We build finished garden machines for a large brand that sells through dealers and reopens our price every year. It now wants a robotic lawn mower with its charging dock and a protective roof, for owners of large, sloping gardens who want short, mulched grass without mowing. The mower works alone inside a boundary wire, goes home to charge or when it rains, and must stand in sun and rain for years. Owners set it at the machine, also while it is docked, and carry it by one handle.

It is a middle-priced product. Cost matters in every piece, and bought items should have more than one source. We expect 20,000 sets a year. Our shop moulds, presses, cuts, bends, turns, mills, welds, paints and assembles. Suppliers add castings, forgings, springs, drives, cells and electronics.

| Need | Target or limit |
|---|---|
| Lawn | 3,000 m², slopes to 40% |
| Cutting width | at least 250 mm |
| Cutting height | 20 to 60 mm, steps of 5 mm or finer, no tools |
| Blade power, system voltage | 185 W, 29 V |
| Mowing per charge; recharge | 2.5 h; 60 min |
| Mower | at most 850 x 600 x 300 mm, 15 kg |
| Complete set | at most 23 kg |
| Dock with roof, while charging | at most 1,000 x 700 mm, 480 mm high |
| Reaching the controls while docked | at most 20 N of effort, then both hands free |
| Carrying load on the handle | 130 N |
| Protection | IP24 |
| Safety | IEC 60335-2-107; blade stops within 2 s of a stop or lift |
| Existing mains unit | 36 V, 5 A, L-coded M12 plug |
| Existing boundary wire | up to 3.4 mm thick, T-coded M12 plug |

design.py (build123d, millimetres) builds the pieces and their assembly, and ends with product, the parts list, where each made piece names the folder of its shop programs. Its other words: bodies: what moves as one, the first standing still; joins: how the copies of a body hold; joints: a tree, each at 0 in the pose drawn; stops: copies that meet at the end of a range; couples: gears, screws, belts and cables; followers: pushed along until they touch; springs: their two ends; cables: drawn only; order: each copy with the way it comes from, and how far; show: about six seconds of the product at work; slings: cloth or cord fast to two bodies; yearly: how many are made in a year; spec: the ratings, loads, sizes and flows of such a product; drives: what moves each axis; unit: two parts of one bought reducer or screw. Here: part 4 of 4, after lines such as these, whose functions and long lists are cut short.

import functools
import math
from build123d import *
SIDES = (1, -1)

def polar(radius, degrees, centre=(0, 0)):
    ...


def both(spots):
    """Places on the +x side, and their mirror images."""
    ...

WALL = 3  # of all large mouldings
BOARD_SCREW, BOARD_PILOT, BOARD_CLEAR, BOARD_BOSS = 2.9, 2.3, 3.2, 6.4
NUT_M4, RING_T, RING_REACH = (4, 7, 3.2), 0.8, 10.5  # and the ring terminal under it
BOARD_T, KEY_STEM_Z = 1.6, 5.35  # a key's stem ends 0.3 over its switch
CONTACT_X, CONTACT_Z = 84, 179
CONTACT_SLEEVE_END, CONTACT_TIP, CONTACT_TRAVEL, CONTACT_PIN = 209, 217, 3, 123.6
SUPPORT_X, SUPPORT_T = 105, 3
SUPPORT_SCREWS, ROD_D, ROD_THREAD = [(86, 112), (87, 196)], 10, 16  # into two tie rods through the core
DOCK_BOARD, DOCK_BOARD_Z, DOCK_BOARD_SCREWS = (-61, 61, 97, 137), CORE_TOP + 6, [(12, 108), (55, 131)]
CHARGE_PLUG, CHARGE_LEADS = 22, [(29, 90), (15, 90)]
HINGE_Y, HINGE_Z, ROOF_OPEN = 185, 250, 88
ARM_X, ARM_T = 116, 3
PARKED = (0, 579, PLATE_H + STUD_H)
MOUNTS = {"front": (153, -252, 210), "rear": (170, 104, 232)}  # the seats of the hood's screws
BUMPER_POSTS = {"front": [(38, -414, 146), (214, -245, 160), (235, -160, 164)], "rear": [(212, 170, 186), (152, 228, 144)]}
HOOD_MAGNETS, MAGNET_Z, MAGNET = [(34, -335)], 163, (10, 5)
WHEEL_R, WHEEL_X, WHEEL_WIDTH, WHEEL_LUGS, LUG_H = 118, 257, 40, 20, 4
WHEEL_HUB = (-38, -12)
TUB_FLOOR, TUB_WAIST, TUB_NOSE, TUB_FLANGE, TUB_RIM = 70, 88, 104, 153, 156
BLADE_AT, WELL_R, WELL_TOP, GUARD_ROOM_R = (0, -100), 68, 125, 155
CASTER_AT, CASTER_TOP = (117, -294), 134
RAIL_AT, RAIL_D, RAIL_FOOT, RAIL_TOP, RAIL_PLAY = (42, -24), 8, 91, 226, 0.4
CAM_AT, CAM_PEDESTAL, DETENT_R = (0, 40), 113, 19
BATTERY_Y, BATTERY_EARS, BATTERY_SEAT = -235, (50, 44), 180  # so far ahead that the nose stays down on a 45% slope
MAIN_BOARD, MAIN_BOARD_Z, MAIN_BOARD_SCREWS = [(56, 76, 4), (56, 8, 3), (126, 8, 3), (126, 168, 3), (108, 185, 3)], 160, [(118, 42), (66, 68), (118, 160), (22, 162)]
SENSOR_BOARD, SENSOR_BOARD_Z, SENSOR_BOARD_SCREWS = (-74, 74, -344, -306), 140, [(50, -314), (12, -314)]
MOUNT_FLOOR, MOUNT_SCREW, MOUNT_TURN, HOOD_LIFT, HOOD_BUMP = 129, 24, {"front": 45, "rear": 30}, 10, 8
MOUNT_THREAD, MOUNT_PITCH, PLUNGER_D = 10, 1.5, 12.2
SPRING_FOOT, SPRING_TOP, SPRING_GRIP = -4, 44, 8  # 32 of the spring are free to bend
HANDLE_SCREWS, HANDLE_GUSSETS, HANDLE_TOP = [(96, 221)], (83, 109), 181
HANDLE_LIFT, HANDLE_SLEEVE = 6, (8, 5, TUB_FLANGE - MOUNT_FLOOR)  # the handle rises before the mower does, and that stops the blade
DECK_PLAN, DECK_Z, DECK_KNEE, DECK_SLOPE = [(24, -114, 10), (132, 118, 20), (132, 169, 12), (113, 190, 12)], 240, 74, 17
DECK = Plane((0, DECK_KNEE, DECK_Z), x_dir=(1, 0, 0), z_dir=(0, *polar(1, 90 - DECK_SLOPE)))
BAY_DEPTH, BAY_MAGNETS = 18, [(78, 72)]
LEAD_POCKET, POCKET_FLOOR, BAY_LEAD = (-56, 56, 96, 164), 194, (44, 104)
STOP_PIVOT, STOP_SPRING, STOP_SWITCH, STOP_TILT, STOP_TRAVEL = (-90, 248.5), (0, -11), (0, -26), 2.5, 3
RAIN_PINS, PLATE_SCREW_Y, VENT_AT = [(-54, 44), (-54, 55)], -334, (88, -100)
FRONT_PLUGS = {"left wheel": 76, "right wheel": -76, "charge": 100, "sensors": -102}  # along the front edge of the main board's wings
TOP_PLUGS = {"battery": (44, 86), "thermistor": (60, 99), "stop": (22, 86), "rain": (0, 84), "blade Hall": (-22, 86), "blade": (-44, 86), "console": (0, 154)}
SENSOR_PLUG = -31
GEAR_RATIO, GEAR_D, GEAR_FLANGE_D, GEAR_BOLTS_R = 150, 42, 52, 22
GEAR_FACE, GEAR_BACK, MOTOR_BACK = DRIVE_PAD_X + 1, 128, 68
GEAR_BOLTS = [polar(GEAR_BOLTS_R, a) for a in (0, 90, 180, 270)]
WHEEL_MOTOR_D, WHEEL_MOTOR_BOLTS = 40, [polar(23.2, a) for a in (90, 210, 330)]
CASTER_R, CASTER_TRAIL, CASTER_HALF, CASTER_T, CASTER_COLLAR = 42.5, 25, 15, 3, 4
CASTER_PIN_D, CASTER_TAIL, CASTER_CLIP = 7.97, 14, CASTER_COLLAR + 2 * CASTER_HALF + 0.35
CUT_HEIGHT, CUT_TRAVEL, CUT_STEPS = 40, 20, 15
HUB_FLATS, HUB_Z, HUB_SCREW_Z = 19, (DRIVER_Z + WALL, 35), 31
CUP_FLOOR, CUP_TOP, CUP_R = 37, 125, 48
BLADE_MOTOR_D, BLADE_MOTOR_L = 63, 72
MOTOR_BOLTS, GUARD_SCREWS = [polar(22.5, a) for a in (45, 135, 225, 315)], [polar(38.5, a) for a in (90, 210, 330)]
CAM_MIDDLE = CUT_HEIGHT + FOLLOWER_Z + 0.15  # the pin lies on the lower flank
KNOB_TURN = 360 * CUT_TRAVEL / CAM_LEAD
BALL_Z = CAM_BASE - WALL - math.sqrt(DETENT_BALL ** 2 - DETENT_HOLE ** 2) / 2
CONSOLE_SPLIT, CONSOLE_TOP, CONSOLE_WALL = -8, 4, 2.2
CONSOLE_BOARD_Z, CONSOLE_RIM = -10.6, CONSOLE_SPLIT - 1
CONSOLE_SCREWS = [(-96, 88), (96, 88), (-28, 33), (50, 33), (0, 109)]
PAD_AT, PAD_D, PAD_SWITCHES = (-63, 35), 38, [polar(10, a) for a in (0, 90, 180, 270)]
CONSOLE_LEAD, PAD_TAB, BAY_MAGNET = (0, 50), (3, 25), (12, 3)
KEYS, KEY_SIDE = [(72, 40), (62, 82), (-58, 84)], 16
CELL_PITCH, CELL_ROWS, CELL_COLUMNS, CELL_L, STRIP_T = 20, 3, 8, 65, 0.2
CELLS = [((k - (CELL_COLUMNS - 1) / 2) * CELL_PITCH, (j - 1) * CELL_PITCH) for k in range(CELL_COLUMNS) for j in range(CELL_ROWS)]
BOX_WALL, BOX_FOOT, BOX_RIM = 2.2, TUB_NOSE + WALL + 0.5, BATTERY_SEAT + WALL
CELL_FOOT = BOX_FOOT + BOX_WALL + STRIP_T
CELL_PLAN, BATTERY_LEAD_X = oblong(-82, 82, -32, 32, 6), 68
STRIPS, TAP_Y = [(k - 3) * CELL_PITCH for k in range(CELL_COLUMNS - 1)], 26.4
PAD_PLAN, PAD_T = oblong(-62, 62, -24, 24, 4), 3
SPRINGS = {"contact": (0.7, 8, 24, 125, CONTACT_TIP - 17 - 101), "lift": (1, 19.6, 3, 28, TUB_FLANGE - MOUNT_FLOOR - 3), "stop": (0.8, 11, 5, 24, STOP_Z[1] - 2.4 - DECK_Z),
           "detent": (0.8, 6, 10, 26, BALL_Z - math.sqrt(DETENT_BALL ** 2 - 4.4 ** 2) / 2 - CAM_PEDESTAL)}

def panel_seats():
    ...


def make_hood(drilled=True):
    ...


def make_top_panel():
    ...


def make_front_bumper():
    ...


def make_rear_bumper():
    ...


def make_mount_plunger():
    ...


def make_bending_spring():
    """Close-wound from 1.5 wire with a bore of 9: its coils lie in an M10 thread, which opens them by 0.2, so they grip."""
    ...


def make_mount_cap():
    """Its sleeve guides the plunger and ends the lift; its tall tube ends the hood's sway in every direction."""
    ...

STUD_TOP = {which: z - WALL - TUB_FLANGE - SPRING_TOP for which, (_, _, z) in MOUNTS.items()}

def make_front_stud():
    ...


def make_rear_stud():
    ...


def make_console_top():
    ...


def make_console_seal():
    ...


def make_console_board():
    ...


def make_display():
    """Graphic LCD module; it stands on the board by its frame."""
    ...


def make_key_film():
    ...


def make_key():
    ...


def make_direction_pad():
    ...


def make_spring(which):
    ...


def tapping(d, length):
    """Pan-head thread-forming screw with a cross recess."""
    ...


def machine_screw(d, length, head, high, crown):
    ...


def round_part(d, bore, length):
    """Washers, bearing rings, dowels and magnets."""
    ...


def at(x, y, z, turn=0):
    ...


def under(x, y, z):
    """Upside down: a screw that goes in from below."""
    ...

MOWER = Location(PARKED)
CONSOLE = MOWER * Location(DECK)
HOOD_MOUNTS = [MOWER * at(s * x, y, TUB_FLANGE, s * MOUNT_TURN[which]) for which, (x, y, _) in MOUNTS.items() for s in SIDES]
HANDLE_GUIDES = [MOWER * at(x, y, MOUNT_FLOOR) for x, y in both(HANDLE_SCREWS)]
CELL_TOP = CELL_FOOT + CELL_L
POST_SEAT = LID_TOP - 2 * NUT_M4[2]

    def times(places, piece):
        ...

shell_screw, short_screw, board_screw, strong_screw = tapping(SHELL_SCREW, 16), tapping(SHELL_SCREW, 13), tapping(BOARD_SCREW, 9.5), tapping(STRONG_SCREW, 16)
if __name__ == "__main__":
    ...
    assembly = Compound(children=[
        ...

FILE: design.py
        CONSOLE * at(0, 0, CONSOLE_RIM) * make_console_seal(),  # Console seal-1
        CONSOLE * make_console_top(),  # Console top-1
        CONSOLE * at(0, 0, CONSOLE_BOARD_Z) * make_console_board(),  # Console board-1
        CONSOLE * make_display(),  # Display-1
        CONSOLE * at(0, 0, CONSOLE_TOP) * make_key_film(),  # Key film-1
        *times([CONSOLE * at(*spot, 0) for spot in KEYS], make_key()),  # Key
        CONSOLE * at(*PAD_AT, 0) * make_direction_pad(),  # Direction pad-1
        *times([CONSOLE * under(*spot, CONSOLE_BOARD_Z - 2.4) for spot in CONSOLE_SCREWS], tapping(BOARD_SCREW, 13)),  # Console screw
        *times(HOOD_MOUNTS, make_mount_plunger()),  # Mount plunger
        *times([m * at(0, 0, -SPRINGS["lift"][4]) for m in HOOD_MOUNTS] + HANDLE_GUIDES, make_spring("lift")),  # Lift spring
        *times(HOOD_MOUNTS, make_mount_cap()),  # Mount cap
        *times([m * at(0, way * MOUNT_SCREW, WALL) for m in HOOD_MOUNTS for way in SIDES], short_screw),  # Cap screw
        *times(HOOD_MOUNTS, make_bending_spring()),  # Bending spring
        *times([MOWER * at(x, y, TUB_FLANGE + SPRING_TOP) for x, y, _ in both([MOUNTS["front"]])], make_front_stud()),  # Front stud
        *times([MOWER * at(x, y, TUB_FLANGE + SPRING_TOP) for x, y, _ in both([MOUNTS["rear"]])], make_rear_stud()),  # Rear stud
        MOWER * make_hood(),  # Hood-1
        *times([MOWER * at(*spot) for spot in both(MOUNTS.values())], machine_screw(5, 12, 9.5, 2.75, 3.8)),  # Hood screw
        MOWER * make_top_panel(),  # Top panel-1
        *times([MOWER * under(x, y, z - WALL) for x, y, z in panel_seats()], short_screw),  # Panel screw
        *times([MOWER * at(x, y, MAGNET_Z) for x, y in both(HOOD_MAGNETS)], round_part(MAGNET[0], 0, MAGNET[1])),  # Hood magnet
        MOWER * make_front_bumper(),  # Front bumper-1
        MOWER * make_rear_bumper(),  # Rear bumper-1
        *times([MOWER * under(x, y, z - WALL) for x, y, z in both(BUMPER_POSTS["front"] + BUMPER_POSTS["rear"])], shell_screw),  # Bumper screw
    ])


# ---------------------------------------------------------------- product

def made(material, finish, **more):
    return {"material": material, "finish": finish, **more}


def bought(name, finish=None, **more):
    return {"bought": name, **({"finish": finish} if finish else {}), **more}


def thread(male, d, pitch, start, end):
    return {"male": male, "d": d, "pitch": pitch, "from": list(start), "to": list(end)}


def copies(name, *numbers):
    return [f"{name}-{n}" for n in numbers]


def every(name, count):
    return copies(name, *range(1, count + 1))


def pairs(a, b, count, how):
    return [[f"{a}-{n}", f"{b}-{n}", how] for n in range(1, count + 1)]


def parked(x, y, z):
    """A place on the mower, in the dock's frame."""
    return [round(a + b, 2) for a, b in zip((x, y, z), PARKED)]


def put(names, way=None, travel=None, **more):
    return {"put": [names] if isinstance(names, str) else names, **({"from": list(way), "travel": travel} if way else {}), **more}


def group(name, *steps):
    return {"group": name, "steps": list(steps)}


ORANGE, WHITE, GREY, BLACK, RED = "#f3720f plastic", "#ececec plastic", "#d3d6d8 plastic", "#1c1c1e plastic", "#d8201a plastic"
UP, DOWN, BACK, FORWARD = (0, 0, 1), (0, 0, -1), (0, 1, 0), (0, -1, 0)
OFF_DECK = [round(v, 4) for v in DECK.z_dir]
INTO_DECK = [-v for v in OFF_DECK]
WHEEL_MOTOR = "brushless motor 29 V 40 W 5500 rpm with Hall sensors"
GEARBOX = "planetary gearbox 42 mm, three stages, 150:1, 15 N m"
BLADE_MOTOR = "brushless motor 29 V 185 W 3150 rpm with Hall sensors and two sealed bearings"
STOP_BUTTON = "sealed push switch M12, two normally closed contacts, 30 V 2 A"
SHELL_16, SHELL_13, STRONG_16, STRONG_45 = (bought(f"TAPPING {size}", "stainless steel") for size in ("4.2x16", "4.2x13", "4.8x16", "4.8x45"))

PIECES = {
    "Front plate": made("PP", BLACK), "Rear plate": made("PP", BLACK), "Tower core": made("PP", BLACK), "Tower cover": made("ASA", ORANGE), "Tower panel": made("ASA", WHITE), "Tower lens": made("PC", BLACK),
    "Tower key": made("rubber EPDM", "#4a4c50 rubber"),
    "Charging pin": made("stainless steel 304", "stainless steel", threads=[thread(False, 4, 0.7, (0, 0, -CONTACT_PIN), (0, 0, 8 - CONTACT_PIN))]), "Contact spring": made("stainless steel 304", "stainless steel"),
    "Dock box": made("ASA", BLACK), "Dock lid": made("PC", "clear"), "Dock seal": made("foam", "black foam"),
    "Dock board": made("FR4", "green plastic"), "Support": made("structural steel S355", "black paint"), "Left arm": made("mild steel S235", "black paint"), "Right arm": made("mild steel S235", "black paint"),
    "Hinge pin": made("stainless steel 304", "stainless steel", threads=[thread(True, 6, 1, (0, 0, -11), (0, 0, -1.6))]), "Roof foot": made("structural steel S355", "zinc steel"),
    **{name: made("aluminium 6061-T6", "black anodised aluminium", threads=[thread(False, 6, 1, (0, 0, s * half), (0, 0, s * (half - ROD_THREAD))) for s in SIDES]) for name, half in (("Cross rod", ARM_X), ("Tie rod", SUPPORT_X))},
    "Roof shell": made("ASA", WHITE), "Badge": made("ASA", ORANGE), "Roof loop": made("ASA", BLACK),
    "Tub": made("PP", BLACK), "Rim seal": made("foam", "black foam"), "Lid": made("ASA", GREY), "Handle": made("PA6-GF30", BLACK), "Handle sleeve": made("aluminium 6061-T6", "aluminium"),
    "Drive flange": made("PA6-GF30", BLACK), "Drive gasket": made("rubber EPDM", "black rubber"), "Wheel rim": made("PP-GF30", BLACK), "Tyre": made("TPE", "black rubber"), "Wheel disc": made("ASA", WHITE),
    "Caster arm": made("structural steel S355", "zinc steel"), "Caster pin": made("cold-heading steel C10C", "zinc steel", threads=[thread(True, 8, 1.25, (0, 0, -CASTER_TAIL), (0, 0, -2))]), "Caster wheel": made("PP-GF30", BLACK),
    "Bearing spacer": made("aluminium 6061-T6", "aluminium"),
    "Motor cup": made("PA6-GF30", BLACK), "Driver disc": made("PA6-GF30", BLACK), "Hand nut": made("PA6-GF30", BLACK), "Blade guard": made("PP", BLACK), "Blade": made("steel C45", "zinc steel"),
    "Blade hub": made("stainless steel 303", "stainless steel", threads=[thread(True, 10, 1.5, (0, 0, 0), (0, 0, HUB_Z[0] - 3)), thread(False, 5, 0.8, (0, HUB_FLATS / 2, HUB_SCREW_Z), (0, 5, HUB_SCREW_Z))]),
    "Guide rail": made("stainless steel 304", "stainless steel"), "Height screw half": made("acetal (POM)", WHITE), "Height shaft": made("stainless steel 303", "stainless steel"), "Height knob": made("ASA", BLACK),
    "Detent spring": made("spring steel", "steel"), "Battery box": made("PC-ABS V0", BLACK), "Battery lid": made("PC-ABS V0", BLACK), "Cell spacer": made("PC-ABS V0", BLACK),
    "Cell pad": made("foam", "black foam"), "Cell strip": made("steel DC01", "nickel"), "End strip": made("steel DC01", "nickel"),  # the strip comes nickel-plated from the mill
    "Main board": made("FR4", "green plastic"), "Sensor board": made("FR4", "green plastic"), "Console board": made("FR4", "green plastic"), "Charging plate": made("stainless steel 304", "stainless steel"),
    "Stop button": made("ASA", RED), "Stop spring": made("stainless steel 304", "stainless steel"), "Console base": made("ASA", GREY), "Console top": made("ASA", WHITE), "Key film": made("PET", "#343c48 plastic"),
    "Console seal": made("foam", "black foam"), "Key": made("silicone", "black rubber"), "Direction pad": made("silicone", "black rubber"),
    "Mount plunger": made("cold-heading steel C10C", "zinc steel", threads=[thread(True, MOUNT_THREAD, MOUNT_PITCH, (0, 0, SPRING_FOOT + SPRING_GRIP), (0, 0, SPRING_FOOT + MOUNT_PITCH))]),
    "Lift spring": made("stainless steel 304", "stainless steel"), "Mount cap": made("PA6-GF30", BLACK),
    **{f"{which.title()} stud": made("cold-heading steel C10C", "zinc steel", threads=[thread(True, MOUNT_THREAD, MOUNT_PITCH, (0, 0, -SPRING_GRIP), (0, 0, -MOUNT_PITCH)), thread(False, 5, 0.8, (0, 0, top), (0, 0, top - 11))])
       for which, top in STUD_TOP.items()},
    "Hood": made("ASA", ORANGE), "Top panel": made("ASA", WHITE), "Front bumper": made("ASA", BLACK), "Rear bumper": made("ASA", BLACK),
}
for name, piece in PIECES.items():
    piece["folder"] = name.lower().replace(" ", "_")
# The machine screws in wheels, gears, motors, blade hub, rods, contacts and hood come with a locking patch
PIECES |= {
    **dict.fromkeys(("Flange screw", "Lid screw", "Battery screw", "Bumper screw"), SHELL_16), **dict.fromkeys(("Guard screw", "Dock box screw", "Cap screw", "Panel screw"), SHELL_13),
    "Roof screw": STRONG_16, "Handle screw": STRONG_45, "Dock lid screw": bought("TAPPING 2.9x9.5", "stainless steel"), **dict.fromkeys(("Main board screw", "Sensor board screw", "Dock board screw"), bought("TAPPING 2.9x9.5")),
    **{name: bought(f"ISO7045 M4x{length}", "stainless steel") for name, length in (("Contact screw", 8), ("Rain electrode", 12), ("Terminal screw", 20))}, "Post nut": bought("ISO4032 M4", "stainless steel"), "Terminal nut": bought("ISO10511 M4", "stainless steel"),
    **dict.fromkeys(("Terminal washer", "Gear washer"), bought("bonded sealing washer M4, 4.1 x 7.2 x 1", "stainless steel", material="stainless steel 304", grams=0.2)),
    **dict.fromkeys(("Hinge bush", "Guide bush"), bought("flanged bush ISO 3547, 8 x 10 x 5.5, PTFE on bronze", "bronze", material="phosphor bronze", grams=2)),
    "Core screw": bought("WOOD 4.5x25", "stainless steel"), "Hood screw": bought("ISO7380 M5x12", "stainless steel"), "Key rod": bought("ISO2338 4x28", "stainless steel"),
    "Handle magnet": bought("MAGNET 10x10"), "Motor seal": bought("ORING 54x2"), "Console magnet": bought("MAGNET 12x3"),
    "Bending spring": bought("close-wound spring 1.5 x 12 x 48, 20 N initial tension", "stainless steel", material="stainless spring steel 301", grams=15,
                             threads=[thread(False, MOUNT_THREAD, MOUNT_PITCH, (0, 0, SPRING_FOOT), (0, 0, SPRING_FOOT + SPRING_GRIP))]),  # its upper coils are screwed on the hood's stud in the same way
    **dict.fromkeys(("Hinge clip", "Caster clip"), bought("DIN6799 7", "stainless steel")),
    **dict.fromkeys(("Wheel bearing outer", "Wheel bearing inner"), bought("BEARING 6001")),
    **{f"Caster bearing {part}": bought("sealed ball bearing 608-2RS, 8 x 22 x 7", "steel", material="bearing steel 100Cr6", grams=grams) for part, grams in (("outer", 9), ("inner", 3))},
    "Seam screw": bought("WOOD 3.5x10", "stainless steel"), "Console screw": bought("TAPPING 2.9x13", "stainless steel"), "Cover screw": bought("TAPPING 6.3x19", "blackened steel"),
    **dict.fromkeys(("Support screw", "Rod screw", "Wheel screw"), bought("ISO7380 M6x16", "stainless steel")), "Wheel washer": bought("ISO7089 M6", "stainless steel"),
    "Gear screw": bought("ISO4762 M4x10", "stainless steel"), "Motor screw": bought("ISO7380 M5x10", "stainless steel"), "Set screw": bought("ISO4026 M5x5", "stainless steel"),
    "Hinge nut": bought("ISO7040 M6", "stainless steel"), "Caster nut": bought("ISO7040 M8"), "Blade nut": bought("ISO4032 M10"),
    "Contact washer": bought("wide washer ISO 7093, 4.3 x 12 x 1", "stainless steel", material="stainless steel 304", grams=0.8),
    "Handle washer": bought("wide washer 5.3 x 20 x 1.5", "stainless steel", material="stainless steel 304", grams=3.4),
    "Ring terminal": bought("crimp ring terminal DIN 46234, M4, 1 mm2", "tin", material="copper", grams=0.7), "Stop pin": bought("grooved pin ISO 8740, 4 x 32", "stainless steel", material="stainless steel 303", grams=3),
    "Follower pin": bought("grooved pin ISO 8740, 6 x 28", "steel", material="steel", grams=6), "Detent ball": bought("BALL 6"), "Knob seal": bought("ORING 14x2"), "Hood magnet": bought("MAGNET 10x5"),
    **{name: bought(f"sealed two-pole board socket M12, {coding}-coded, for {lead}, 60 V 8 A, IP67", "nickel", material="brass", grams=12, threads=[thread(True, 12, 1, (0, 0, 0), (0, 0, -16))])
       for name, coding, lead in (("Supply plug", "L", "the mains unit"), ("Wire connector", "T", "the boundary wire"))},
    "Socket nut": bought("panel nut M12 x 1", "brass", material="brass", grams=2, threads=[thread(False, 12, 1, (0, 0, 0), (0, 0, 3))]),
    "Bay socket": bought("sealed four-pole panel socket M8, 30 V 3 A, IP67", "nickel", material="brass", grams=5, threads=[thread(True, 8, 0.5, (0, 0, 0), (0, 0, -9)), thread(True, 8, 1, (0, 0, 1.5), (0, 0, 7))]),
    "Bay nut": bought("panel nut M8 x 0.5", "brass", material="brass", grams=1, threads=[thread(False, 8, 0.5, (0, 0, 0), (0, 0, 2.5))]),
    "Console plug": bought("angled four-pole plug M8 with coupling nut, moulded on its lead", BLACK, material="PA6", grams=4, threads=[thread(False, 8, 1, (0, 0, 1.5), (0, 0, 7.5))]),
    "Cell": bought("lithium-ion cell 18650, 3.6 V 2.25 Ah, nickel-plated steel can", "steel", material="steel DC01", grams=45),
    "Gear case": bought(GEARBOX, "steel", material="steel", grams=360, threads=[thread(False, 4, 0.7, (*spot, GEAR_FACE), (*spot, GEAR_FACE - 7)) for spot in GEAR_BOLTS]
                        + [thread(False, 3, 0.5, (*spot, GEAR_BACK), (*spot, GEAR_BACK + 6)) for spot in WHEEL_MOTOR_BOLTS]),
    "Sun pinion": bought(GEARBOX, "steel", material="steel", grams=3), "Wheel motor screw": bought("ISO4762 M3x8"),
    "Gear output": bought(GEARBOX, "steel", material="steel", grams=230, threads=[thread(False, 6, 1, (0, 0, WHEEL_X + WHEEL_HUB[1] - 3.5), (0, 0, WHEEL_X + WHEEL_HUB[1] - 17.5))]),
    "Wheel motor stator": bought(WHEEL_MOTOR, "blackened steel", material="steel", grams=290), "Wheel motor rotor": bought(WHEEL_MOTOR, "steel", material="steel", grams=100),
    "Blade motor stator": bought(BLADE_MOTOR, "blackened steel", material="steel", grams=760, threads=[thread(False, 5, 0.8, (*spot, CUP_FLOOR + WALL), (*spot, CUP_FLOOR + WALL + 9)) for spot in MOTOR_BOLTS]),
    "Blade motor rotor": bought(BLADE_MOTOR, "steel", material="steel", grams=280),
    "Lip seal": bought("radial shaft seal 12 x 28 x 7 DIN 3760", "black rubber", material="rubber NBR", grams=6),
    "Grommet": bought("snap-in cable grommet for a hole of 9 and leads of 2.4 to 2.6", "black rubber", material="rubber EPDM", grams=0.5),
    "Cup bellows": bought("rubber bellows with cuffs of 94 and 104, 128 outside, 22 to 66 long", "black rubber", material="rubber EPDM", grams=50, flexible=True),
    **{name: bought(f"stepless band clamp {d} x 6 x 0.6", "stainless steel", material="stainless steel 304", grams=10) for name, d in (("Bellows clamp", 96), ("Upper bellows clamp", 106))},
    "Vent": bought("membrane vent M12 x 1.5, IP67", BLACK, material="PA6", grams=3, threads=[thread(True, 12, 1.5, (0, 0, 0), (0, 0, -10))]), "Vent nut": bought("ISO4035 M12x1.5"),
    "Protection board": bought("battery protection board 8S 29 V 20 A with balancer and thermistor", "green plastic", material="FR4", grams=40),
    "Stop switch": bought(STOP_BUTTON, BLACK, material="PA6", grams=8, threads=[thread(True, 12, 0.75, (0, 0, 0), (0, 0, -12))]), "Stop plunger": bought(STOP_BUTTON, BLACK, material="PA6", grams=1),
    "Switch nut": bought("panel nut M12 x 0.75", "brass", material="brass", grams=2, threads=[thread(False, 12, 0.75, (0, 0, 0), (0, 0, 3))]),
    "Display": bought("graphic LCD module 84 x 56, 160 x 100 dots, 3.3 V 30 mA", "#aab4b8 plastic", material="glass", grams=45),
}


def wheel_copies(n):
    return [f"{name}-{n}" for name in ("Gear output", "Wheel bearing inner", "Wheel rim", "Tyre", "Wheel washer", "Wheel screw", "Wheel disc")]


def on_pin(n):
    """What is fast with caster pin n, and the outer rings that run round it."""
    return [f"Caster pin-{n}", f"Caster nut-{n}", f"Caster clip-{n}", f"Bearing spacer-{n}", *copies("Caster bearing inner", 2 * n - 1, 2 * n)], copies("Caster bearing outer", 2 * n - 1, 2 * n)


HANDS = {1: "left", 2: "right"}
BODIES = {
    "dock": ["Front plate-1"],
    "roof": ["Roof shell-1", "Badge-1", "Roof loop-1", "Left arm-1", "Right arm-1", "Cross rod-1", *every("Rod screw", 2), *every("Roof screw", 6), *every("Hinge bush", 2)],
    **{f"{hand} contact": [f"{name}-{n}" for name in ("Charging pin", "Contact washer", "Ring terminal", "Contact screw")] for n, hand in HANDS.items()},
    "chassis": ["Tub-1", "Rim seal-1", "Lid-1", "Knob seal-1", "Detent spring-1", "Battery box-1", "Battery lid-1", "Cell pad-1", "Protection board-1", "Main board-1", "Sensor board-1", "Stop switch-1", "Switch nut-1", "Vent-1", "Vent nut-1",
                "Stop pin-1", "Stop spring-1", "Bay socket-1", "Bay nut-1", "Console plug-1", "Upper bellows clamp-1", *copies("Ring terminal", 3, 4, 5, 6),
                *(copy for name, count in {"Lid screw": 14, "Gear case": 2, "Wheel motor stator": 2, "Wheel motor screw": 6, "Drive flange": 2, "Drive gasket": 2, "Wheel bearing outer": 2, "Lip seal": 2, "Gear screw": 8, "Flange screw": 8,
                                           "Caster bearing outer": 4, "Guide rail": 2, "Cell": 24, "Cell spacer": 2, "Cell strip": 7, "End strip": 2, "Battery screw": 4, "Main board screw": 8, "Sensor board screw": 4, "Charging plate": 2,
                                           "Terminal screw": 2, "Post nut": 4, "Terminal nut": 4, "Terminal washer": 4, "Gear washer": 8, "Rain electrode": 2, "Console magnet": 2, "Lift spring": 6, "Mount cap": 4, "Cap screw": 8}.items() for copy in every(name, count))],
    **{f"{hand} wheel": wheel_copies(n) for n, hand in HANDS.items()},
    **{f"{hand} rotor": [f"Wheel motor rotor-{n}", f"Sun pinion-{n}"] for n, hand in HANDS.items()},
    **{f"{hand} caster": [f"Caster arm-{n}", *on_pin(n)[0], *on_pin(n + 2)[0]] for n, hand in HANDS.items()},
    **{f"{hand} caster wheel": [f"Caster wheel-{n}", *on_pin(n + 2)[1]] for n, hand in HANDS.items()},
    "mowing unit": ["Motor cup-1", "Motor seal-1", "Blade motor stator-1", "Blade guard-1", "Cup bellows-1", "Bellows clamp-1", "Follower pin-1", *every("Motor screw", 4), *every("Guard screw", 3), *every("Guide bush", 4)],
    "blade": ["Blade motor rotor-1", "Blade hub-1", "Set screw-1", "Driver disc-1", "Blade-1", "Hand nut-1", "Blade nut-1"],
    "knob": ["Height knob-1", "Height shaft-1", *every("Height screw half", 2)],
    "detent": ["Detent ball-1"],
    "handle": ["Handle-1", *(copy for name in ("magnet", "sleeve", "washer", "screw") for copy in every(f"Handle {name}", 2))],
    "stop button": ["Stop button-1"],
    "switch plunger": ["Stop plunger-1"],
    "console": ["Console base-1", "Console seal-1", "Grommet-1", "Console top-1", "Console board-1", "Display-1", "Key film-1", "Direction pad-1", *every("Key", 3), *every("Console screw", 5), *copies("Console magnet", 3, 4)],
    "plungers": [*every("Mount plunger", 4), *every("Bending spring", 4)],
    "hood": ["Hood-1", "Top panel-1", "Front bumper-1", "Rear bumper-1", *every("Front stud", 2), *every("Rear stud", 2), *every("Hood screw", 4), *every("Panel screw", 10), *every("Bumper screw", 10), *every("Hood magnet", 2)],
}
STUDS = [*every("Front stud", 2), *every("Rear stud", 2)]
JOINS = [
    ["Tower panel-1", "Tower cover-1", "glue"], ["Tower lens-1", "Tower cover-1", "glue"], ["Tower key-1", "Tower cover-1", "glue"], ["Badge-1", "Roof shell-1", "glue"], ["Roof loop-1", "Roof shell-1", "glue"],
    ["Key rod-1", "Tower key-1", "press"], ["Dock seal-1", "Dock box-1", "glue"], ["Supply plug-1", "Dock board-1", "solder"], ["Wire connector-1", "Dock board-1", "solder"],
    *([grommet, "Dock box-1", "snap"] for grommet in copies("Grommet", 2, 3)),
    ["Hinge bush-1", "Left arm-1", "press"], ["Hinge bush-2", "Right arm-1", "press"],
    *pairs("Tyre", "Wheel rim", 2, "overmould"), *pairs("Wheel disc", "Wheel rim", 2, "snap"), *pairs("Wheel bearing outer", "Drive flange", 2, "press"), *pairs("Wheel bearing inner", "Gear output", 2, "press"), *pairs("Lip seal", "Drive flange", 2, "press"),
    *([f"Caster bearing outer-{n}", "Tub-1" if n < 5 else f"Caster wheel-{(n - 3) // 2}", "press"] for n in range(1, 9)),
    *([bush, "Motor cup-1", "glue"] for bush in every("Guide bush", 4)), ["Follower pin-1", "Motor cup-1", "press"], ["Blade nut-1", "Hand nut-1", "press"],
    *([copy, "Height shaft-1", "press"] for copy in ["Height knob-1", *every("Height screw half", 2)]),
    *([cell, spacer, "glue"] for cell in every("Cell", 24) for spacer in every("Cell spacer", 2)),
    *([f"Cell strip-{k + 1}", f"Cell-{3 * k + j}", "weld"] for k in range(CELL_COLUMNS - 1) for j in range(1, 7)),
    *([f"End strip-{n}", f"Cell-{first + j}", "weld"] for n, first in ((1, 1), (2, 22)) for j in range(3)),
    ["Display-1", "Console board-1", "solder"], ["Display-1", "Console top-1", "glue"], ["Key film-1", "Console top-1", "glue"], ["Console seal-1", "Console base-1", "glue"], ["Grommet-1", "Console base-1", "snap"],
    *([magnet, "Hood-1", "glue"] for magnet in every("Hood magnet", 2)),
    *([magnet, "Handle-1", "glue"] for magnet in every("Handle magnet", 2)), *([rail, "Tub-1", "press"] for rail in every("Guide rail", 2)), ["Stop pin-1", "Lid-1", "press"],
    *([f"Console magnet-{n}", "Lid-1" if n < 3 else "Console base-1", "glue"] for n in range(1, 5)),
    ["Cup bellows-1", "Motor cup-1", "press"], ["Bellows clamp-1", "Cup bellows-1", "clamp"],
    *pairs("Sun pinion", "Wheel motor rotor", 2, "press"), ["Cell pad-1", "Cell strip-4", "glue"], ["Protection board-1", "Cell pad-1", "glue"],
]


def joint(name, kind, on, moves, spot, axis, span=None, **more):
    return {"name": name, "type": kind, "on": on, "moves": moves, "at": list(spot), "axis": list(axis), **({"range": span} if span else {}), **more}


ACROSS = (1, 0, 0)
JOINTS = [
    joint("roof", "hinge", "dock", "roof", (0, HINGE_Y, HINGE_Z), ACROSS, [0, ROOF_OPEN]),
    joint("travel", "slide", "dock", "chassis", PARKED, BACK, [0, 300], loose=True),  # the mower rolls out on its wheels, and then steers freely over the lawn
    *(joint(f"{hand} contact", "slide", "dock", f"{hand} contact", (s * CONTACT_X, CONTACT_TIP, CONTACT_Z), BACK, [CONTACT_SLEEVE_END - CONTACT_TIP, CONTACT_TRAVEL]) for s, hand in zip(SIDES, HANDS.values())),
    *(joint(f"{hand} {part}", "hinge", "chassis", f"{hand} {part}", parked(s * x, 0, WHEEL_R), ACROSS) for s, hand in zip(SIDES, HANDS.values()) for part, x in (("wheel", GEAR_FACE), ("rotor", GEAR_BACK))),
    *(joint(f"{hand} swivel", "hinge", "chassis", f"{hand} caster", parked(s * CASTER_AT[0], CASTER_AT[1], TUB_NOSE), UP) for s, hand in zip(SIDES, HANDS.values())),
    *(joint(f"{hand} caster wheel", "hinge", f"{hand} caster", f"{hand} caster wheel", parked(s * CASTER_AT[0], CASTER_AT[1] + CASTER_TRAIL, CASTER_R), ACROSS) for s, hand in zip(SIDES, HANDS.values())),
    joint("knob", "hinge", "chassis", "knob", parked(*CAM_AT, CAM_MIDDLE), UP, [-round(KNOB_TURN, 1), round(KNOB_TURN, 1)], holds_by=["Detent ball-1", "Height screw half-1"]),
    joint("detent", "slide", "chassis", "detent", parked(*polar(DETENT_R, 90, CAM_AT), BALL_Z), UP, [-1, 0]),
    joint("cutting height", "slide", "chassis", "mowing unit", parked(0, RAIL_AT[1], CAM_MIDDLE), UP, [-CUT_TRAVEL, CUT_TRAVEL]),
    joint("blade", "hinge", "mowing unit", "blade", parked(*BLADE_AT, CUT_HEIGHT + CUP_FLOOR), UP),
    joint("handle", "slide", "chassis", "handle", parked(*HANDLE_SCREWS[0], TUB_FLANGE - 9), UP, [0, HANDLE_LIFT]),
    joint("stop", "hinge", "chassis", "stop button", parked(0, *STOP_PIVOT), (-1, 0, 0), [0, STOP_TILT]),
    joint("stop switch", "slide", "chassis", "switch plunger", parked(*STOP_SWITCH, DECK_Z), DOWN, [0, STOP_TRAVEL]),
    joint("console", "slide", "chassis", "console", parked(*DECK.from_local_coords((0, 60, -BAY_DEPTH))), OFF_DECK, [0, 40], loose=True, after={"roof": ROOF_OPEN}),
    joint("hood lift", "slide", "chassis", "plungers", parked(0, -80, TUB_FLANGE), UP, [0, HOOD_LIFT], after={"travel": 300}),
    joint("hood bump", "slide", "plungers", "hood", parked(*MOUNTS["front"][:2], TUB_FLANGE + (SPRING_FOOT + SPRING_TOP) / 2), BACK, [-HOOD_BUMP, HOOD_BUMP], flexes="Bending spring-1"),
    # the hood has no guide: it sways on all four springs, sideways too, and each corner lifts by itself
]


def coil(copy, a, start, b, end):
    return {"copy": copy, "from": [a, list(start)], "to": [b, list(end)]}


def bearing(n, name="Caster"):
    return [f"{name} bearing outer-{n}", f"{name} bearing inner-{n}"]

def drive_steps(n, s):
    """While the shaft is pressed in, a tube backs the bearing's inner ring through the empty seat of the seal."""
    out, into = (s, 0, 0), (-s, 0, 0)
    four = range(4 * n - 3, 4 * n + 1)
    return [group(f"drive {n}", put(f"Drive flange-{n}"), put(bearing(n, "Wheel"), into, 15),
                  put([f"{name}-{n}" for name in ("Gear case", "Gear output", "Sun pinion")], into, 60), put(copies("Gear washer", *four), out, 20), put(copies("Gear screw", *four), out, 25),
                  put(f"Lip seal-{n}", out, 40),  # greased, over a fitting sleeve on the hexagon
                  put([f"Wheel motor stator-{n}", f"Wheel motor rotor-{n}"], into, 20), put(copies("Wheel motor screw", *range(3 * n - 2, 3 * n + 1)), into, 70), put(f"Drive gasket-{n}", into, 135)),
            put(f"@drive {n}", out, 145), put(copies("Flange screw", *four), out, 25)]


def caster_steps(n):
    return [put(bearing(2 * n - 1), DOWN, 40), put(f"Bearing spacer-{n}", UP, 50), put(bearing(2 * n), UP, 30),
            group(f"caster wheel {n}", put(f"Caster wheel-{n}"), put(bearing(2 * n + 3), ACROSS, 12), put(f"Bearing spacer-{n + 2}", (-1, 0, 0), 30), put(bearing(2 * n + 4), (-1, 0, 0), 12)),
            group(f"caster {n}", put(f"Caster arm-{n}"), put(f"Caster pin-{n}", UP, 15), put(f"Caster nut-{n}", DOWN, 12), put(f"Caster pin-{n + 2}", (-1, 0, 0), 15), put(f"Caster nut-{n + 2}", ACROSS, 12),
                  put(f"@caster wheel {n}", (-1, 0, 0), 50), put(f"Caster clip-{n + 2}", path=[[0, 9, 0], [-10, 0, 0]])),
            put(f"@caster {n}", DOWN, 70), put(f"Caster clip-{n}", path=[[-9, 0, 0], [0, 0, 30]])]


def wheel_steps(n, s):
    out = (s, 0, 0)
    wheel = group(f"wheel {n}", put(f"Wheel rim-{n}"), put(f"Tyre-{n}", out, 45))  # the tyre is moulded onto the rim
    return [wheel, put(f"@wheel {n}", out, 40), put(f"Wheel washer-{n}", out, 20), put(f"Wheel screw-{n}", out, 30), put(f"Wheel disc-{n}", out, 20)]


def post_steps(n):
    """The charging plate is clamped between its screw's head and a nut, and the lead between two more nuts: no plastic lies in either joint."""
    return [group(f"post {n}", put(f"Charging plate-{n}"), put(f"Terminal screw-{n}", UP, 25), put(f"Post nut-{n}", DOWN, 20)), put(f"@post {n}", UP, 25)]


def sided(name, per_side=1):
    return [put(copies(name, *range(n, 2 * per_side + 1, 2)), (s, 0, 0), 30) for n, s in zip(HANDS, SIDES)]


MOWER_STEPS = [
    group("pack", put("Cell spacer-1"), put(every("Cell", 24), UP, 70), put("Cell spacer-2", UP, 15), put(copies("Cell strip", 1, 3, 5, 7), DOWN, 10), put([*copies("Cell strip", 2, 4, 6), *every("End strip", 2)], UP, 10)),
    group("battery", put("Battery box-1"), put("@pack", UP, 85), put("Cell pad-1", UP, 15), put("Protection board-1", UP, 15), put("Battery lid-1", UP, 10)),
    group("spindle", put(["Blade motor stator-1", "Blade motor rotor-1"]), put("Blade hub-1", DOWN, 20), put("Set screw-1", BACK, 30)),
    group("cup", put("Motor cup-1"), put(copies("Guide bush", 1, 2), DOWN, 50), put(copies("Guide bush", 3, 4), UP, 10), put("Follower pin-1", BACK, 25), put("Motor seal-1", UP, 95), put("@spindle", UP, 130), put(every("Motor screw", 4), DOWN, 40)),
    group("bellows", put("Cup bellows-1"), put("Upper bellows clamp-1", UP, 15)),  # this clamp is closed on the tub before the cup goes in, with the folds tucked inward
    group("lower screw", put("Height shaft-1"), put("Height screw half-1", DOWN, 60)),
    group("deck", put("Lid-1"), *post_steps(1), *post_steps(2), put(every("Rain electrode", 2), UP, 25), put(every("Terminal washer", 4), DOWN, 85), put(copies("Post nut", 3, 4), DOWN, 20),
          put(copies("Ring terminal", 3, 4, 5, 6), DOWN, 20), put(every("Terminal nut", 4), DOWN, 85),
          put(["Stop switch-1", "Stop plunger-1"], UP, 30), put("Switch nut-1", DOWN, 85), put("Vent-1", UP, 15), put("Vent nut-1", DOWN, 35), put("Bay socket-1", UP, 50), put("Bay nut-1", DOWN, 45), put(every("Console magnet", 2), DOWN, 50),
          put("Stop spring-1", UP, 15), put("Stop button-1", UP, 40), put("Stop pin-1", ACROSS, 35)),
    group("handle", put("Handle-1"), put(every("Handle magnet", 2), DOWN, 20)),
    *(group(f"mount {n}", put(f"Mount plunger-{n}"), put(f"Lift spring-{n}", UP, 30), put(f"Mount cap-{n}", UP, 30), put(f"Bending spring-{n}", UP, 55), put(stud, UP, 15)) for n, stud in enumerate(STUDS, 1)),
    group("console", put("Console top-1"), put("Key film-1", OFF_DECK, 10), put([*every("Key", 3), "Direction pad-1"], INTO_DECK, 20), group("console card", put("Console board-1"), put("Display-1", OFF_DECK, 10)),
          put("@console card", INTO_DECK, 20), group("console tray", put("Console base-1"), put([*copies("Console magnet", 3, 4), "Console seal-1"], OFF_DECK, 15), put("Grommet-1", INTO_DECK, 10)),
          put("@console tray", INTO_DECK, 15), put(every("Console screw", 5), INTO_DECK, 25)),
    group("hood", put("Hood-1"), put(every("Hood magnet", 2), DOWN, 110), put("Top panel-1", UP, 30), put(every("Panel screw", 10), DOWN, 160), put(["Front bumper-1", "Rear bumper-1"], DOWN, 100), put(every("Bumper screw", 10), DOWN, 160)),
    group("mower", put("Tub-1"), *caster_steps(1), *caster_steps(2), *drive_steps(1, 1), *drive_steps(2, -1),
          put([*every("Guide rail", 2), "Detent spring-1"], UP, 80), put("Detent ball-1", UP, 40), put("@lower screw", UP, 50), put("@bellows", DOWN, 90), put("@cup", UP, 160), put("Height screw half-2", UP, 130),
          put(["Main board-1", "Sensor board-1"], UP, 130), put([*every("Main board screw", 8), *every("Sensor board screw", 4)], UP, 30), put("@battery", UP, 130), put(every("Battery screw", 4), UP, 25),
          put("Rim seal-1", UP, 20), put("@deck", UP, 120), put(every("Lid screw", 14), UP, 25),
          put("Knob seal-1", UP, 25), put("Height knob-1", UP, 40), put("Console plug-1", UP, 45), put("@console", OFF_DECK, 40),
          put("@handle", UP, 40), put([*every("Handle sleeve", 2), *copies("Lift spring", 5, 6)], DOWN, 35), put(every("Handle washer", 2), DOWN, 15), put(every("Handle screw", 2), DOWN, 50),
          put("Bellows clamp-1", DOWN, 40), put("Blade guard-1", DOWN, 60), put(every("Guard screw", 3), DOWN, 55), put("Driver disc-1", DOWN, 40), put("Blade-1", DOWN, 25),
          group("hand nut", put("Hand nut-1"), put("Blade nut-1", DOWN, 12)), put("@hand nut", DOWN, 20), *wheel_steps(1, 1), *wheel_steps(2, -1),
          put([f"@mount {n}" for n in range(1, 5)], UP, 35), put(every("Cap screw", 8), UP, 55), put("@hood", UP, 260), put(every("Hood screw", 4), UP, 40)),
]
ORDER = [
    put("Front plate-1"), put("Rear plate-1", UP, 20), put(every("Seam screw", 4), DOWN, 15),
    group("dock card", put("Dock board-1"), put(["Supply plug-1", "Wire connector-1"], DOWN, 10)),
    group("dock box", put("Dock box-1"), put([*copies("Grommet", 2, 3), "Dock seal-1"], UP, 25), put("@dock card", UP, 35), put(every("Dock board screw", 4), UP, 25), put(every("Socket nut", 2), DOWN, 20)),
    group("tower", put("Tower core-1"), put(every("Contact spring", 2), BACK, 115), put(every("Charging pin", 2), BACK, 135), put(every("Contact washer", 2), FORWARD, 40),
          put(copies("Ring terminal", 1, 2), path=[[0, -3, 0], [0, 0, 3.2], [0, -35, 0]]), put(every("Contact screw", 2), FORWARD, 45), put(every("Tie rod", 2), ACROSS, 215),
          put("@dock box", UP, 20), put(every("Dock box screw", 2), UP, 25), put("Dock lid-1", UP, 15), put(every("Dock lid screw", 6), UP, 15)),
    put("@tower", UP, 15), put(every("Roof foot", 2), DOWN, 15), put(every("Core screw", 4), DOWN, 30),
    *(step for n, s in zip(HANDS, SIDES) for step in (group(f"support {n}", put(f"Support-{n}"), put(copies("Hinge pin", n, n + 2), (s, 0, 0), 15), put(copies("Hinge nut", n, n + 2), (-s, 0, 0), 12)),
                                                      put(f"@support {n}", (s, 0, 0), 20), put(copies("Support screw", 2 * n - 1, 2 * n), (s, 0, 0), 25))),
    group("cover", put("Tower cover-1"), put("Tower panel-1", UP, 35), put("Tower lens-1", UP, 35), put("Tower key-1", UP, 40), put("Key rod-1", DOWN, 40)), put("@cover", UP, 290), *sided("Cover screw"),
    *(step for n, s, arm in zip(HANDS, SIDES, ("Left arm-1", "Right arm-1")) for step in (group(f"arm {n}", put(arm), put(f"Hinge bush-{n}", (-s, 0, 0), 10)), put(f"@arm {n}", (s, 0, 0), 15),
                                                                                          put(f"Hinge clip-{n}", (0, -s, 0), 10))),
    put("Cross rod-1", UP, 40), *sided("Rod screw"),
    group("roof", put("Roof shell-1"), put(["Badge-1", "Roof loop-1"], UP, 25)), put("@roof", UP, 200), put(every("Roof screw", 6), DOWN, 25),
    *MOWER_STEPS, put("@mower", BACK, 800),
]


def lead(d, colour, body, *corners, end_on=None):
    """A cable along straight runs, with a bend of 3.4 diameters at each corner; end_on: the body that its last run is fast to."""
    spots = [Vector(corner if body == "dock" else parked(*corner)) for corner in corners]
    runs = [(b - a).normalized() for a, b in zip(spots, spots[1:])]
    stations = [(spots[0], runs[0])]
    for corner, u, v in zip(spots[1:], runs, runs[1:]):
        reach = 3.4 * d * math.tan(math.acos(u.dot(v)) / 2)
        stations += [(corner - u * reach, u), (corner + v * reach, v)]
    stations.append((spots[-1], runs[-1]))
    bodies = [body] * (len(stations) - 3) + [end_on or body] * 3
    return {"d": d, "finish": f"{colour} rubber", "through": [[on, [round(c, 1) for c in spot], [round(c, 3) for c in way]] for on, (spot, way) in zip(bodies, stations)]}


def charging_lead(s, colour, grommet, hand):
    """From the dock board through its grommet, past the upper tie rod, and from below into the terminal of a charging pin."""
    (x, y), z, tail = grommet, DOCK_BOARD_Z + 6, CONTACT_TIP - CONTACT_PIN - 2.6
    return lead(2.4, colour, "dock", (CHARGE_PLUG + 2 * s, DOCK_BOARD[2] + 9, z), (x, y, z), (x, y, 209), (x, 77, 199), (x, 80, 135), (s * CONTACT_X, tail, 135), (s * CONTACT_X, tail, CONTACT_Z - RING_REACH + 1), end_on=f"{hand} contact")


def service_loop(s, z, aside=0):
    """It lies beside the console's bay, and lets the lid be raised clear of the height shaft and stood on edge."""
    return (s * (72 + aside), 84, z), (s * (72 + aside), 150 - aside, z - 16), (s * (108 - aside), 150 - aside, z - 16), (s * (108 - aside), 84, z + 3)


def to_front_plug(name, aside=0, ahead=-50):
    x, z = FRONT_PLUGS[name] + aside, MAIN_BOARD_Z + BOARD_T + 3
    return (x, ahead, z), (x, MAIN_BOARD[1][1] + 7, z)


def tap(x, z):
    """From a cell strip up to the protection board."""
    return (x, BATTERY_Y + TAP_Y, z + STRIP_T), (x, BATTERY_Y + TAP_Y, CELL_TOP + PAD_T)


def from_top_plug(name, z, aside=0):
    x, y = TOP_PLUGS[name]
    return (x + aside, y, MAIN_BOARD_Z + BOARD_T + 2), (x + aside, y, z)


POLES = ((1, "red"), (-1, "black"))
MOTOR_TOP, TERMINAL_Y, TERMINAL_Z = CUT_HEIGHT + CUP_FLOOR + WALL + BLADE_MOTOR_L, PLATE_SCREW_Y + RING_REACH - 1, POST_SEAT - NUT_M4[2] - 2.6
RAIN_Z = DECK_Z - WALL - 2.6
CABLES = [
    *(charging_lead(s, colour, grommet, hand) for (s, colour), grommet, hand in zip(POLES, CHARGE_LEADS, HANDS.values())),
    lead(2, "red", "chassis", (CONTACT_X, TERMINAL_Y, TERMINAL_Z), (CONTACT_X, -306, TERMINAL_Z), *to_front_plug("charge", 2, -270)),
    lead(2, "black", "chassis", (-CONTACT_X, TERMINAL_Y, TERMINAL_Z), (-CONTACT_X, -312, TERMINAL_Z), (-CONTACT_X, -298, 153), (90, -298, 164.6), *to_front_plug("charge", -2, -262)),
    lead(1.6, "yellow", "chassis", *from_top_plug("thermistor", 183), (BATTERY_LEAD_X, 56, 183), (BATTERY_LEAD_X, 30, 174.6), (BATTERY_LEAD_X, -160, 174.6),
         (BATTERY_LEAD_X, -178, BOX_RIM - 5.5), (BATTERY_LEAD_X, BATTERY_Y + 28.5, BOX_RIM - 5.5)),
    *(lead(2.6, colour, "chassis", *from_top_plug("battery", 186, 2 * s), (BATTERY_LEAD_X + 2 * s, 56, 186), (BATTERY_LEAD_X + 2 * s, 30, 177), (BATTERY_LEAD_X + 2 * s, -160, 177),
           (BATTERY_LEAD_X + 2 * s, -178, BOX_RIM - 3.4), (BATTERY_LEAD_X + 2 * s, BATTERY_Y + 28.5, BOX_RIM - 3.4)) for s, colour in POLES),
    *(lead(2.4, colour, "chassis", *tap(s * CELLS[0][0], CELL_TOP)) for s, colour in POLES),
    *(lead(1.2, "white", "chassis", *tap(x, CELL_TOP if k % 2 else CELL_FOOT - STRIP_T)) for k, x in enumerate(STRIPS)),
    *(lead(4.5, "grey", "chassis", (s * FRONT_PLUGS["left wheel"], 0.5 - WHEEL_MOTOR_D / 2, WHEEL_R), (s * FRONT_PLUGS["left wheel"], -44, WHEEL_R), *to_front_plug(f"{hand} wheel", 0, -44)) for s, hand in zip(SIDES, HANDS.values())),
    lead(4.5, "grey", "chassis", (SENSOR_PLUG, SENSOR_BOARD[3] - 7, SENSOR_BOARD_Z + BOARD_T + 3), (SENSOR_PLUG, -296, SENSOR_BOARD_Z + BOARD_T + 3), (FRONT_PLUGS["sensors"], -296, 146), (FRONT_PLUGS["sensors"], -220, 146), *to_front_plug("sensors", 0, -140)),
    lead(5.5, "black", "chassis", *from_top_plug("blade", 200), (-52, 30, 200), (-25, 0, 204), (-25, -60, 186), (-25, -112, 184), (-25, -112, MOTOR_TOP - 0.5), end_on="mowing unit"),
    lead(3, "grey", "chassis", *from_top_plug("blade Hall", 198), (-32, 36, 198), (-15, 8, 204), (-15, -60, 184), (-15, -112, 182), (-15, -112, MOTOR_TOP - 0.5), end_on="mowing unit"),
    lead(3, "red", "chassis", *from_top_plug("stop", 200), *service_loop(1, 200), (66, 10, 212), (0, 2, DECK_Z - 19), (0, STOP_SWITCH[1] + 5, DECK_Z - 19)),
    *(lead(1.4, "blue", "chassis", *from_top_plug("rain", 205, -1.25 * s), *service_loop(-1, 205 + s, s), (x - 22, y, 214), (x - 22, y, RAIN_Z), (x - RING_REACH + 1, y, RAIN_Z)) for s, (x, y) in zip(SIDES, RAIN_PINS)),
    lead(2.6, "black", "chassis", *from_top_plug("console", 177), (-90, 154, 177), (-90, 134, 177), (0, 134, 174), (*BAY_LEAD, 174), (*BAY_LEAD, POCKET_FLOOR - 8.5)),
    lead(2.6, "black", "chassis", (BAY_LEAD[0] - 19.5, BAY_LEAD[1], POCKET_FLOOR + 10), (-48, BAY_LEAD[1], POCKET_FLOOR + 10), (-48, 138, 196), (32, 138, 196), (32, 113, 196.4),
         tuple(DECK.from_local_coords((*CONSOLE_LEAD, -30.4))), tuple(DECK.from_local_coords((*CONSOLE_LEAD, CONSOLE_BOARD_Z + 0.3))), end_on="console"),
]

KNOB_STEP = round(2 * KNOB_TURN / (CUT_STEPS - 1), 1)


def driven(travel, start, blade):
    """The mower rolls to this distance from the tower; its casters trail."""
    turns = {"wheel": WHEEL_R, "caster wheel": CASTER_R}
    return {"travel": travel, "blade": blade, **{f"{hand} {part}": -round(math.degrees(travel / radius)) for hand in HANDS.values() for part, radius in turns.items()},
            **{f"{hand} swivel": s * 180 * (travel > start) for s, hand in zip(SIDES, HANDS.values())}}


product = {
    "name": "Robotic lawn mower in its charging dock, with a hinged sun roof",
    "yearly": 20000,
    "pieces": PIECES,
    "bodies": BODIES,
    "joins": JOINS,
    "joints": JOINTS,
    "stops": [{"joint": "roof", "at": end, "between": ["Left arm-1", "Hinge pin-3"]} for end in (0, ROOF_OPEN)]
    + [{"joint": "stop", "at": 0, "between": ["Stop button-1", "Lid-1"]},
       {"joint": "handle", "at": 0, "between": ["Handle-1", "Tub-1"]}, {"joint": "handle", "at": HANDLE_LIFT, "between": ["Handle washer-1", "Tub-1"]},
       *({"joint": "hood bump", "at": s * HOOD_BUMP, "between": ["Front stud-1", "Mount cap-1"]} for s in SIDES),
       {"joint": "hood lift", "at": 0, "between": ["Mount plunger-1", "Tub-1"]}, {"joint": "hood lift", "at": HOOD_LIFT, "between": ["Mount plunger-1", "Mount cap-1"]}],
    "couples": [{"follows": f"{hand} rotor", "drive": f"{hand} wheel", "ratio": GEAR_RATIO, "between": [f"Sun pinion-{n}", f"Gear output-{n}"], "unit": True} for n, hand in HANDS.items()],
    "followers": [{"joint": "detent", "between": ["Detent ball-1", "Height screw half-1"], "toward": 1}, {"joint": "cutting height", "between": ["Follower pin-1", "Height screw half-1"], "toward": -1},
                  {"joint": "stop switch", "between": ["Stop plunger-1", "Stop button-1"], "toward": -1},
                  *({"joint": f"{hand} contact", "between": [f"Charging pin-{n}", f"Charging plate-{n}"], "toward": 1} for n, hand in HANDS.items())],
    "springs": [*(coil(f"Contact spring-{n}", "dock", (s * CONTACT_X, 101, CONTACT_Z), f"{HANDS[n]} contact", (s * CONTACT_X, CONTACT_TIP - 17, CONTACT_Z)) for n, s in zip(HANDS, SIDES)),
                *(coil(f"Lift spring-{n + 1}", "plungers", parked(x, y, MOUNT_FLOOR + 3), "chassis", parked(x, y, TUB_FLANGE)) for n, (x, y, _) in enumerate(both(MOUNTS.values()))),
                *(coil(f"Lift spring-{n + 5}", "handle", parked(x, y, MOUNT_FLOOR), "chassis", parked(x, y, TUB_FLANGE - WALL)) for n, (x, y) in enumerate(both(HANDLE_SCREWS))),
                coil("Stop spring-1", "chassis", parked(*STOP_SPRING, DECK_Z), "stop button", parked(*STOP_SPRING, DECK_Z + SPRINGS["stop"][4])),
                *(coil(f"Bending spring-{n + 1}", "plungers", parked(x, y, TUB_FLANGE + SPRING_FOOT), "hood", parked(x, y, TUB_FLANGE + SPRING_TOP)) for n, (x, y, _) in enumerate(both(MOUNTS.values()))),
                coil("Detent spring-1", "chassis", parked(*polar(DETENT_R, 90, CAM_AT), CAM_PEDESTAL), "detent", parked(*polar(DETENT_R, 90, CAM_AT), CAM_PEDESTAL + SPRINGS["detent"][4]))],
    "slings": [["Cup bellows-1", "chassis", "mowing unit"]],  # it is a bellows, whose upper cuff is clamped on the tub
    "drives": [*({"joint": f"{hand} wheel", "by": [f"Wheel motor stator-{n}", f"Wheel motor rotor-{n}"], "rated": 7, "peak": 11, "speed": 220} for n, hand in HANDS.items()),
               {"joint": "blade", "by": ["Blade motor stator-1", "Blade motor rotor-1"], "rated": 0.561, "peak": 0.8, "speed": 18900}],
    # Rails: the mains unit, 36 V 5 A, feeds the dock board by one socket under the dock box; the board's switch feeds the two charging pins, and its bridge the boundary wire by the other socket.
    #   The charging plates feed the main board's charger through an ideal diode. It gives 4.5 A up to 33.1 V (4.14 V a cell); the controller reads current, voltage and the pack's thermistor (yellow lead), and ends the charge.
    #   The charger starts from the plates' own voltage, so the dock wakes a pack that has shut off.
    #   The pack, 29 V 20 A behind its protection board, feeds the main board through a 15 A fuse for 58 V. Its poles and seven white balancer taps run from the strips to the protection board.
    #   The main board makes 12 V 1 A (gate drivers, relays) and 3.3 V 0.5 A (controller, clock, tilt and Hall sensors, sensor board, console).
    #   The drives' rail is charged through 220 ohms before its relay closes, and is read back, so a welded contact shows.
    # Wheel motors, 2.5 A peak each: a DRV8313 and a shunt each, by a grey cable with three phases and five Hall cores. Without coil current a relay shorts each motor's phases, and so brakes it.
    # Blade motor, 10 A peak: six MOSFETs with three IR2104, by the black cable; its Hall sensors by the grey one beside it. It brakes into the pack, through a diode across the open relay.
    # Stop button: by the red cable; one contact feeds the coils of the drives' relay and of both brake relays, the precharge and the wheel drivers' reset pins; the other is read by the controller.
    # Wire coils and the hood's two three-axis Hall sensors (bump, its direction, and lift): on the sensor board, by a grey cable. The handle's two: on the main board.
    # Rain electrodes: two blue wires with ring terminals. Console: the black lead, by the socket in its bay.
    "cables": CABLES,
    "order": ORDER,
    "show": [{"move": {"roof": ROOF_OPEN}, "seconds": 1.1}, {"move": {"knob": -6 * KNOB_STEP}, "seconds": 0.7}, {"move": driven(290, 0, 0), "seconds": 1.4},
             {"move": {"blade": -1440, "knob": 4 * KNOB_STEP}, "seconds": 0.9, "steady": True}, {"move": driven(0, 290, -3240), "seconds": 1.4}, {"move": {"roof": 0}, "seconds": 0.9}],
    "spec": {"grams": 20500, "volts": 29, "watts": 185, "ip": 24, "run_hours": 2.5,
             "work": [{"drive": "knob", "by": "hand", "out": "cutting height", "travel": 2 * CUT_TRAVEL, "newtons": 25}],
             "loads": [{"on": "Handle-1", "newtons": 130, "way": list(UP)}]},
}
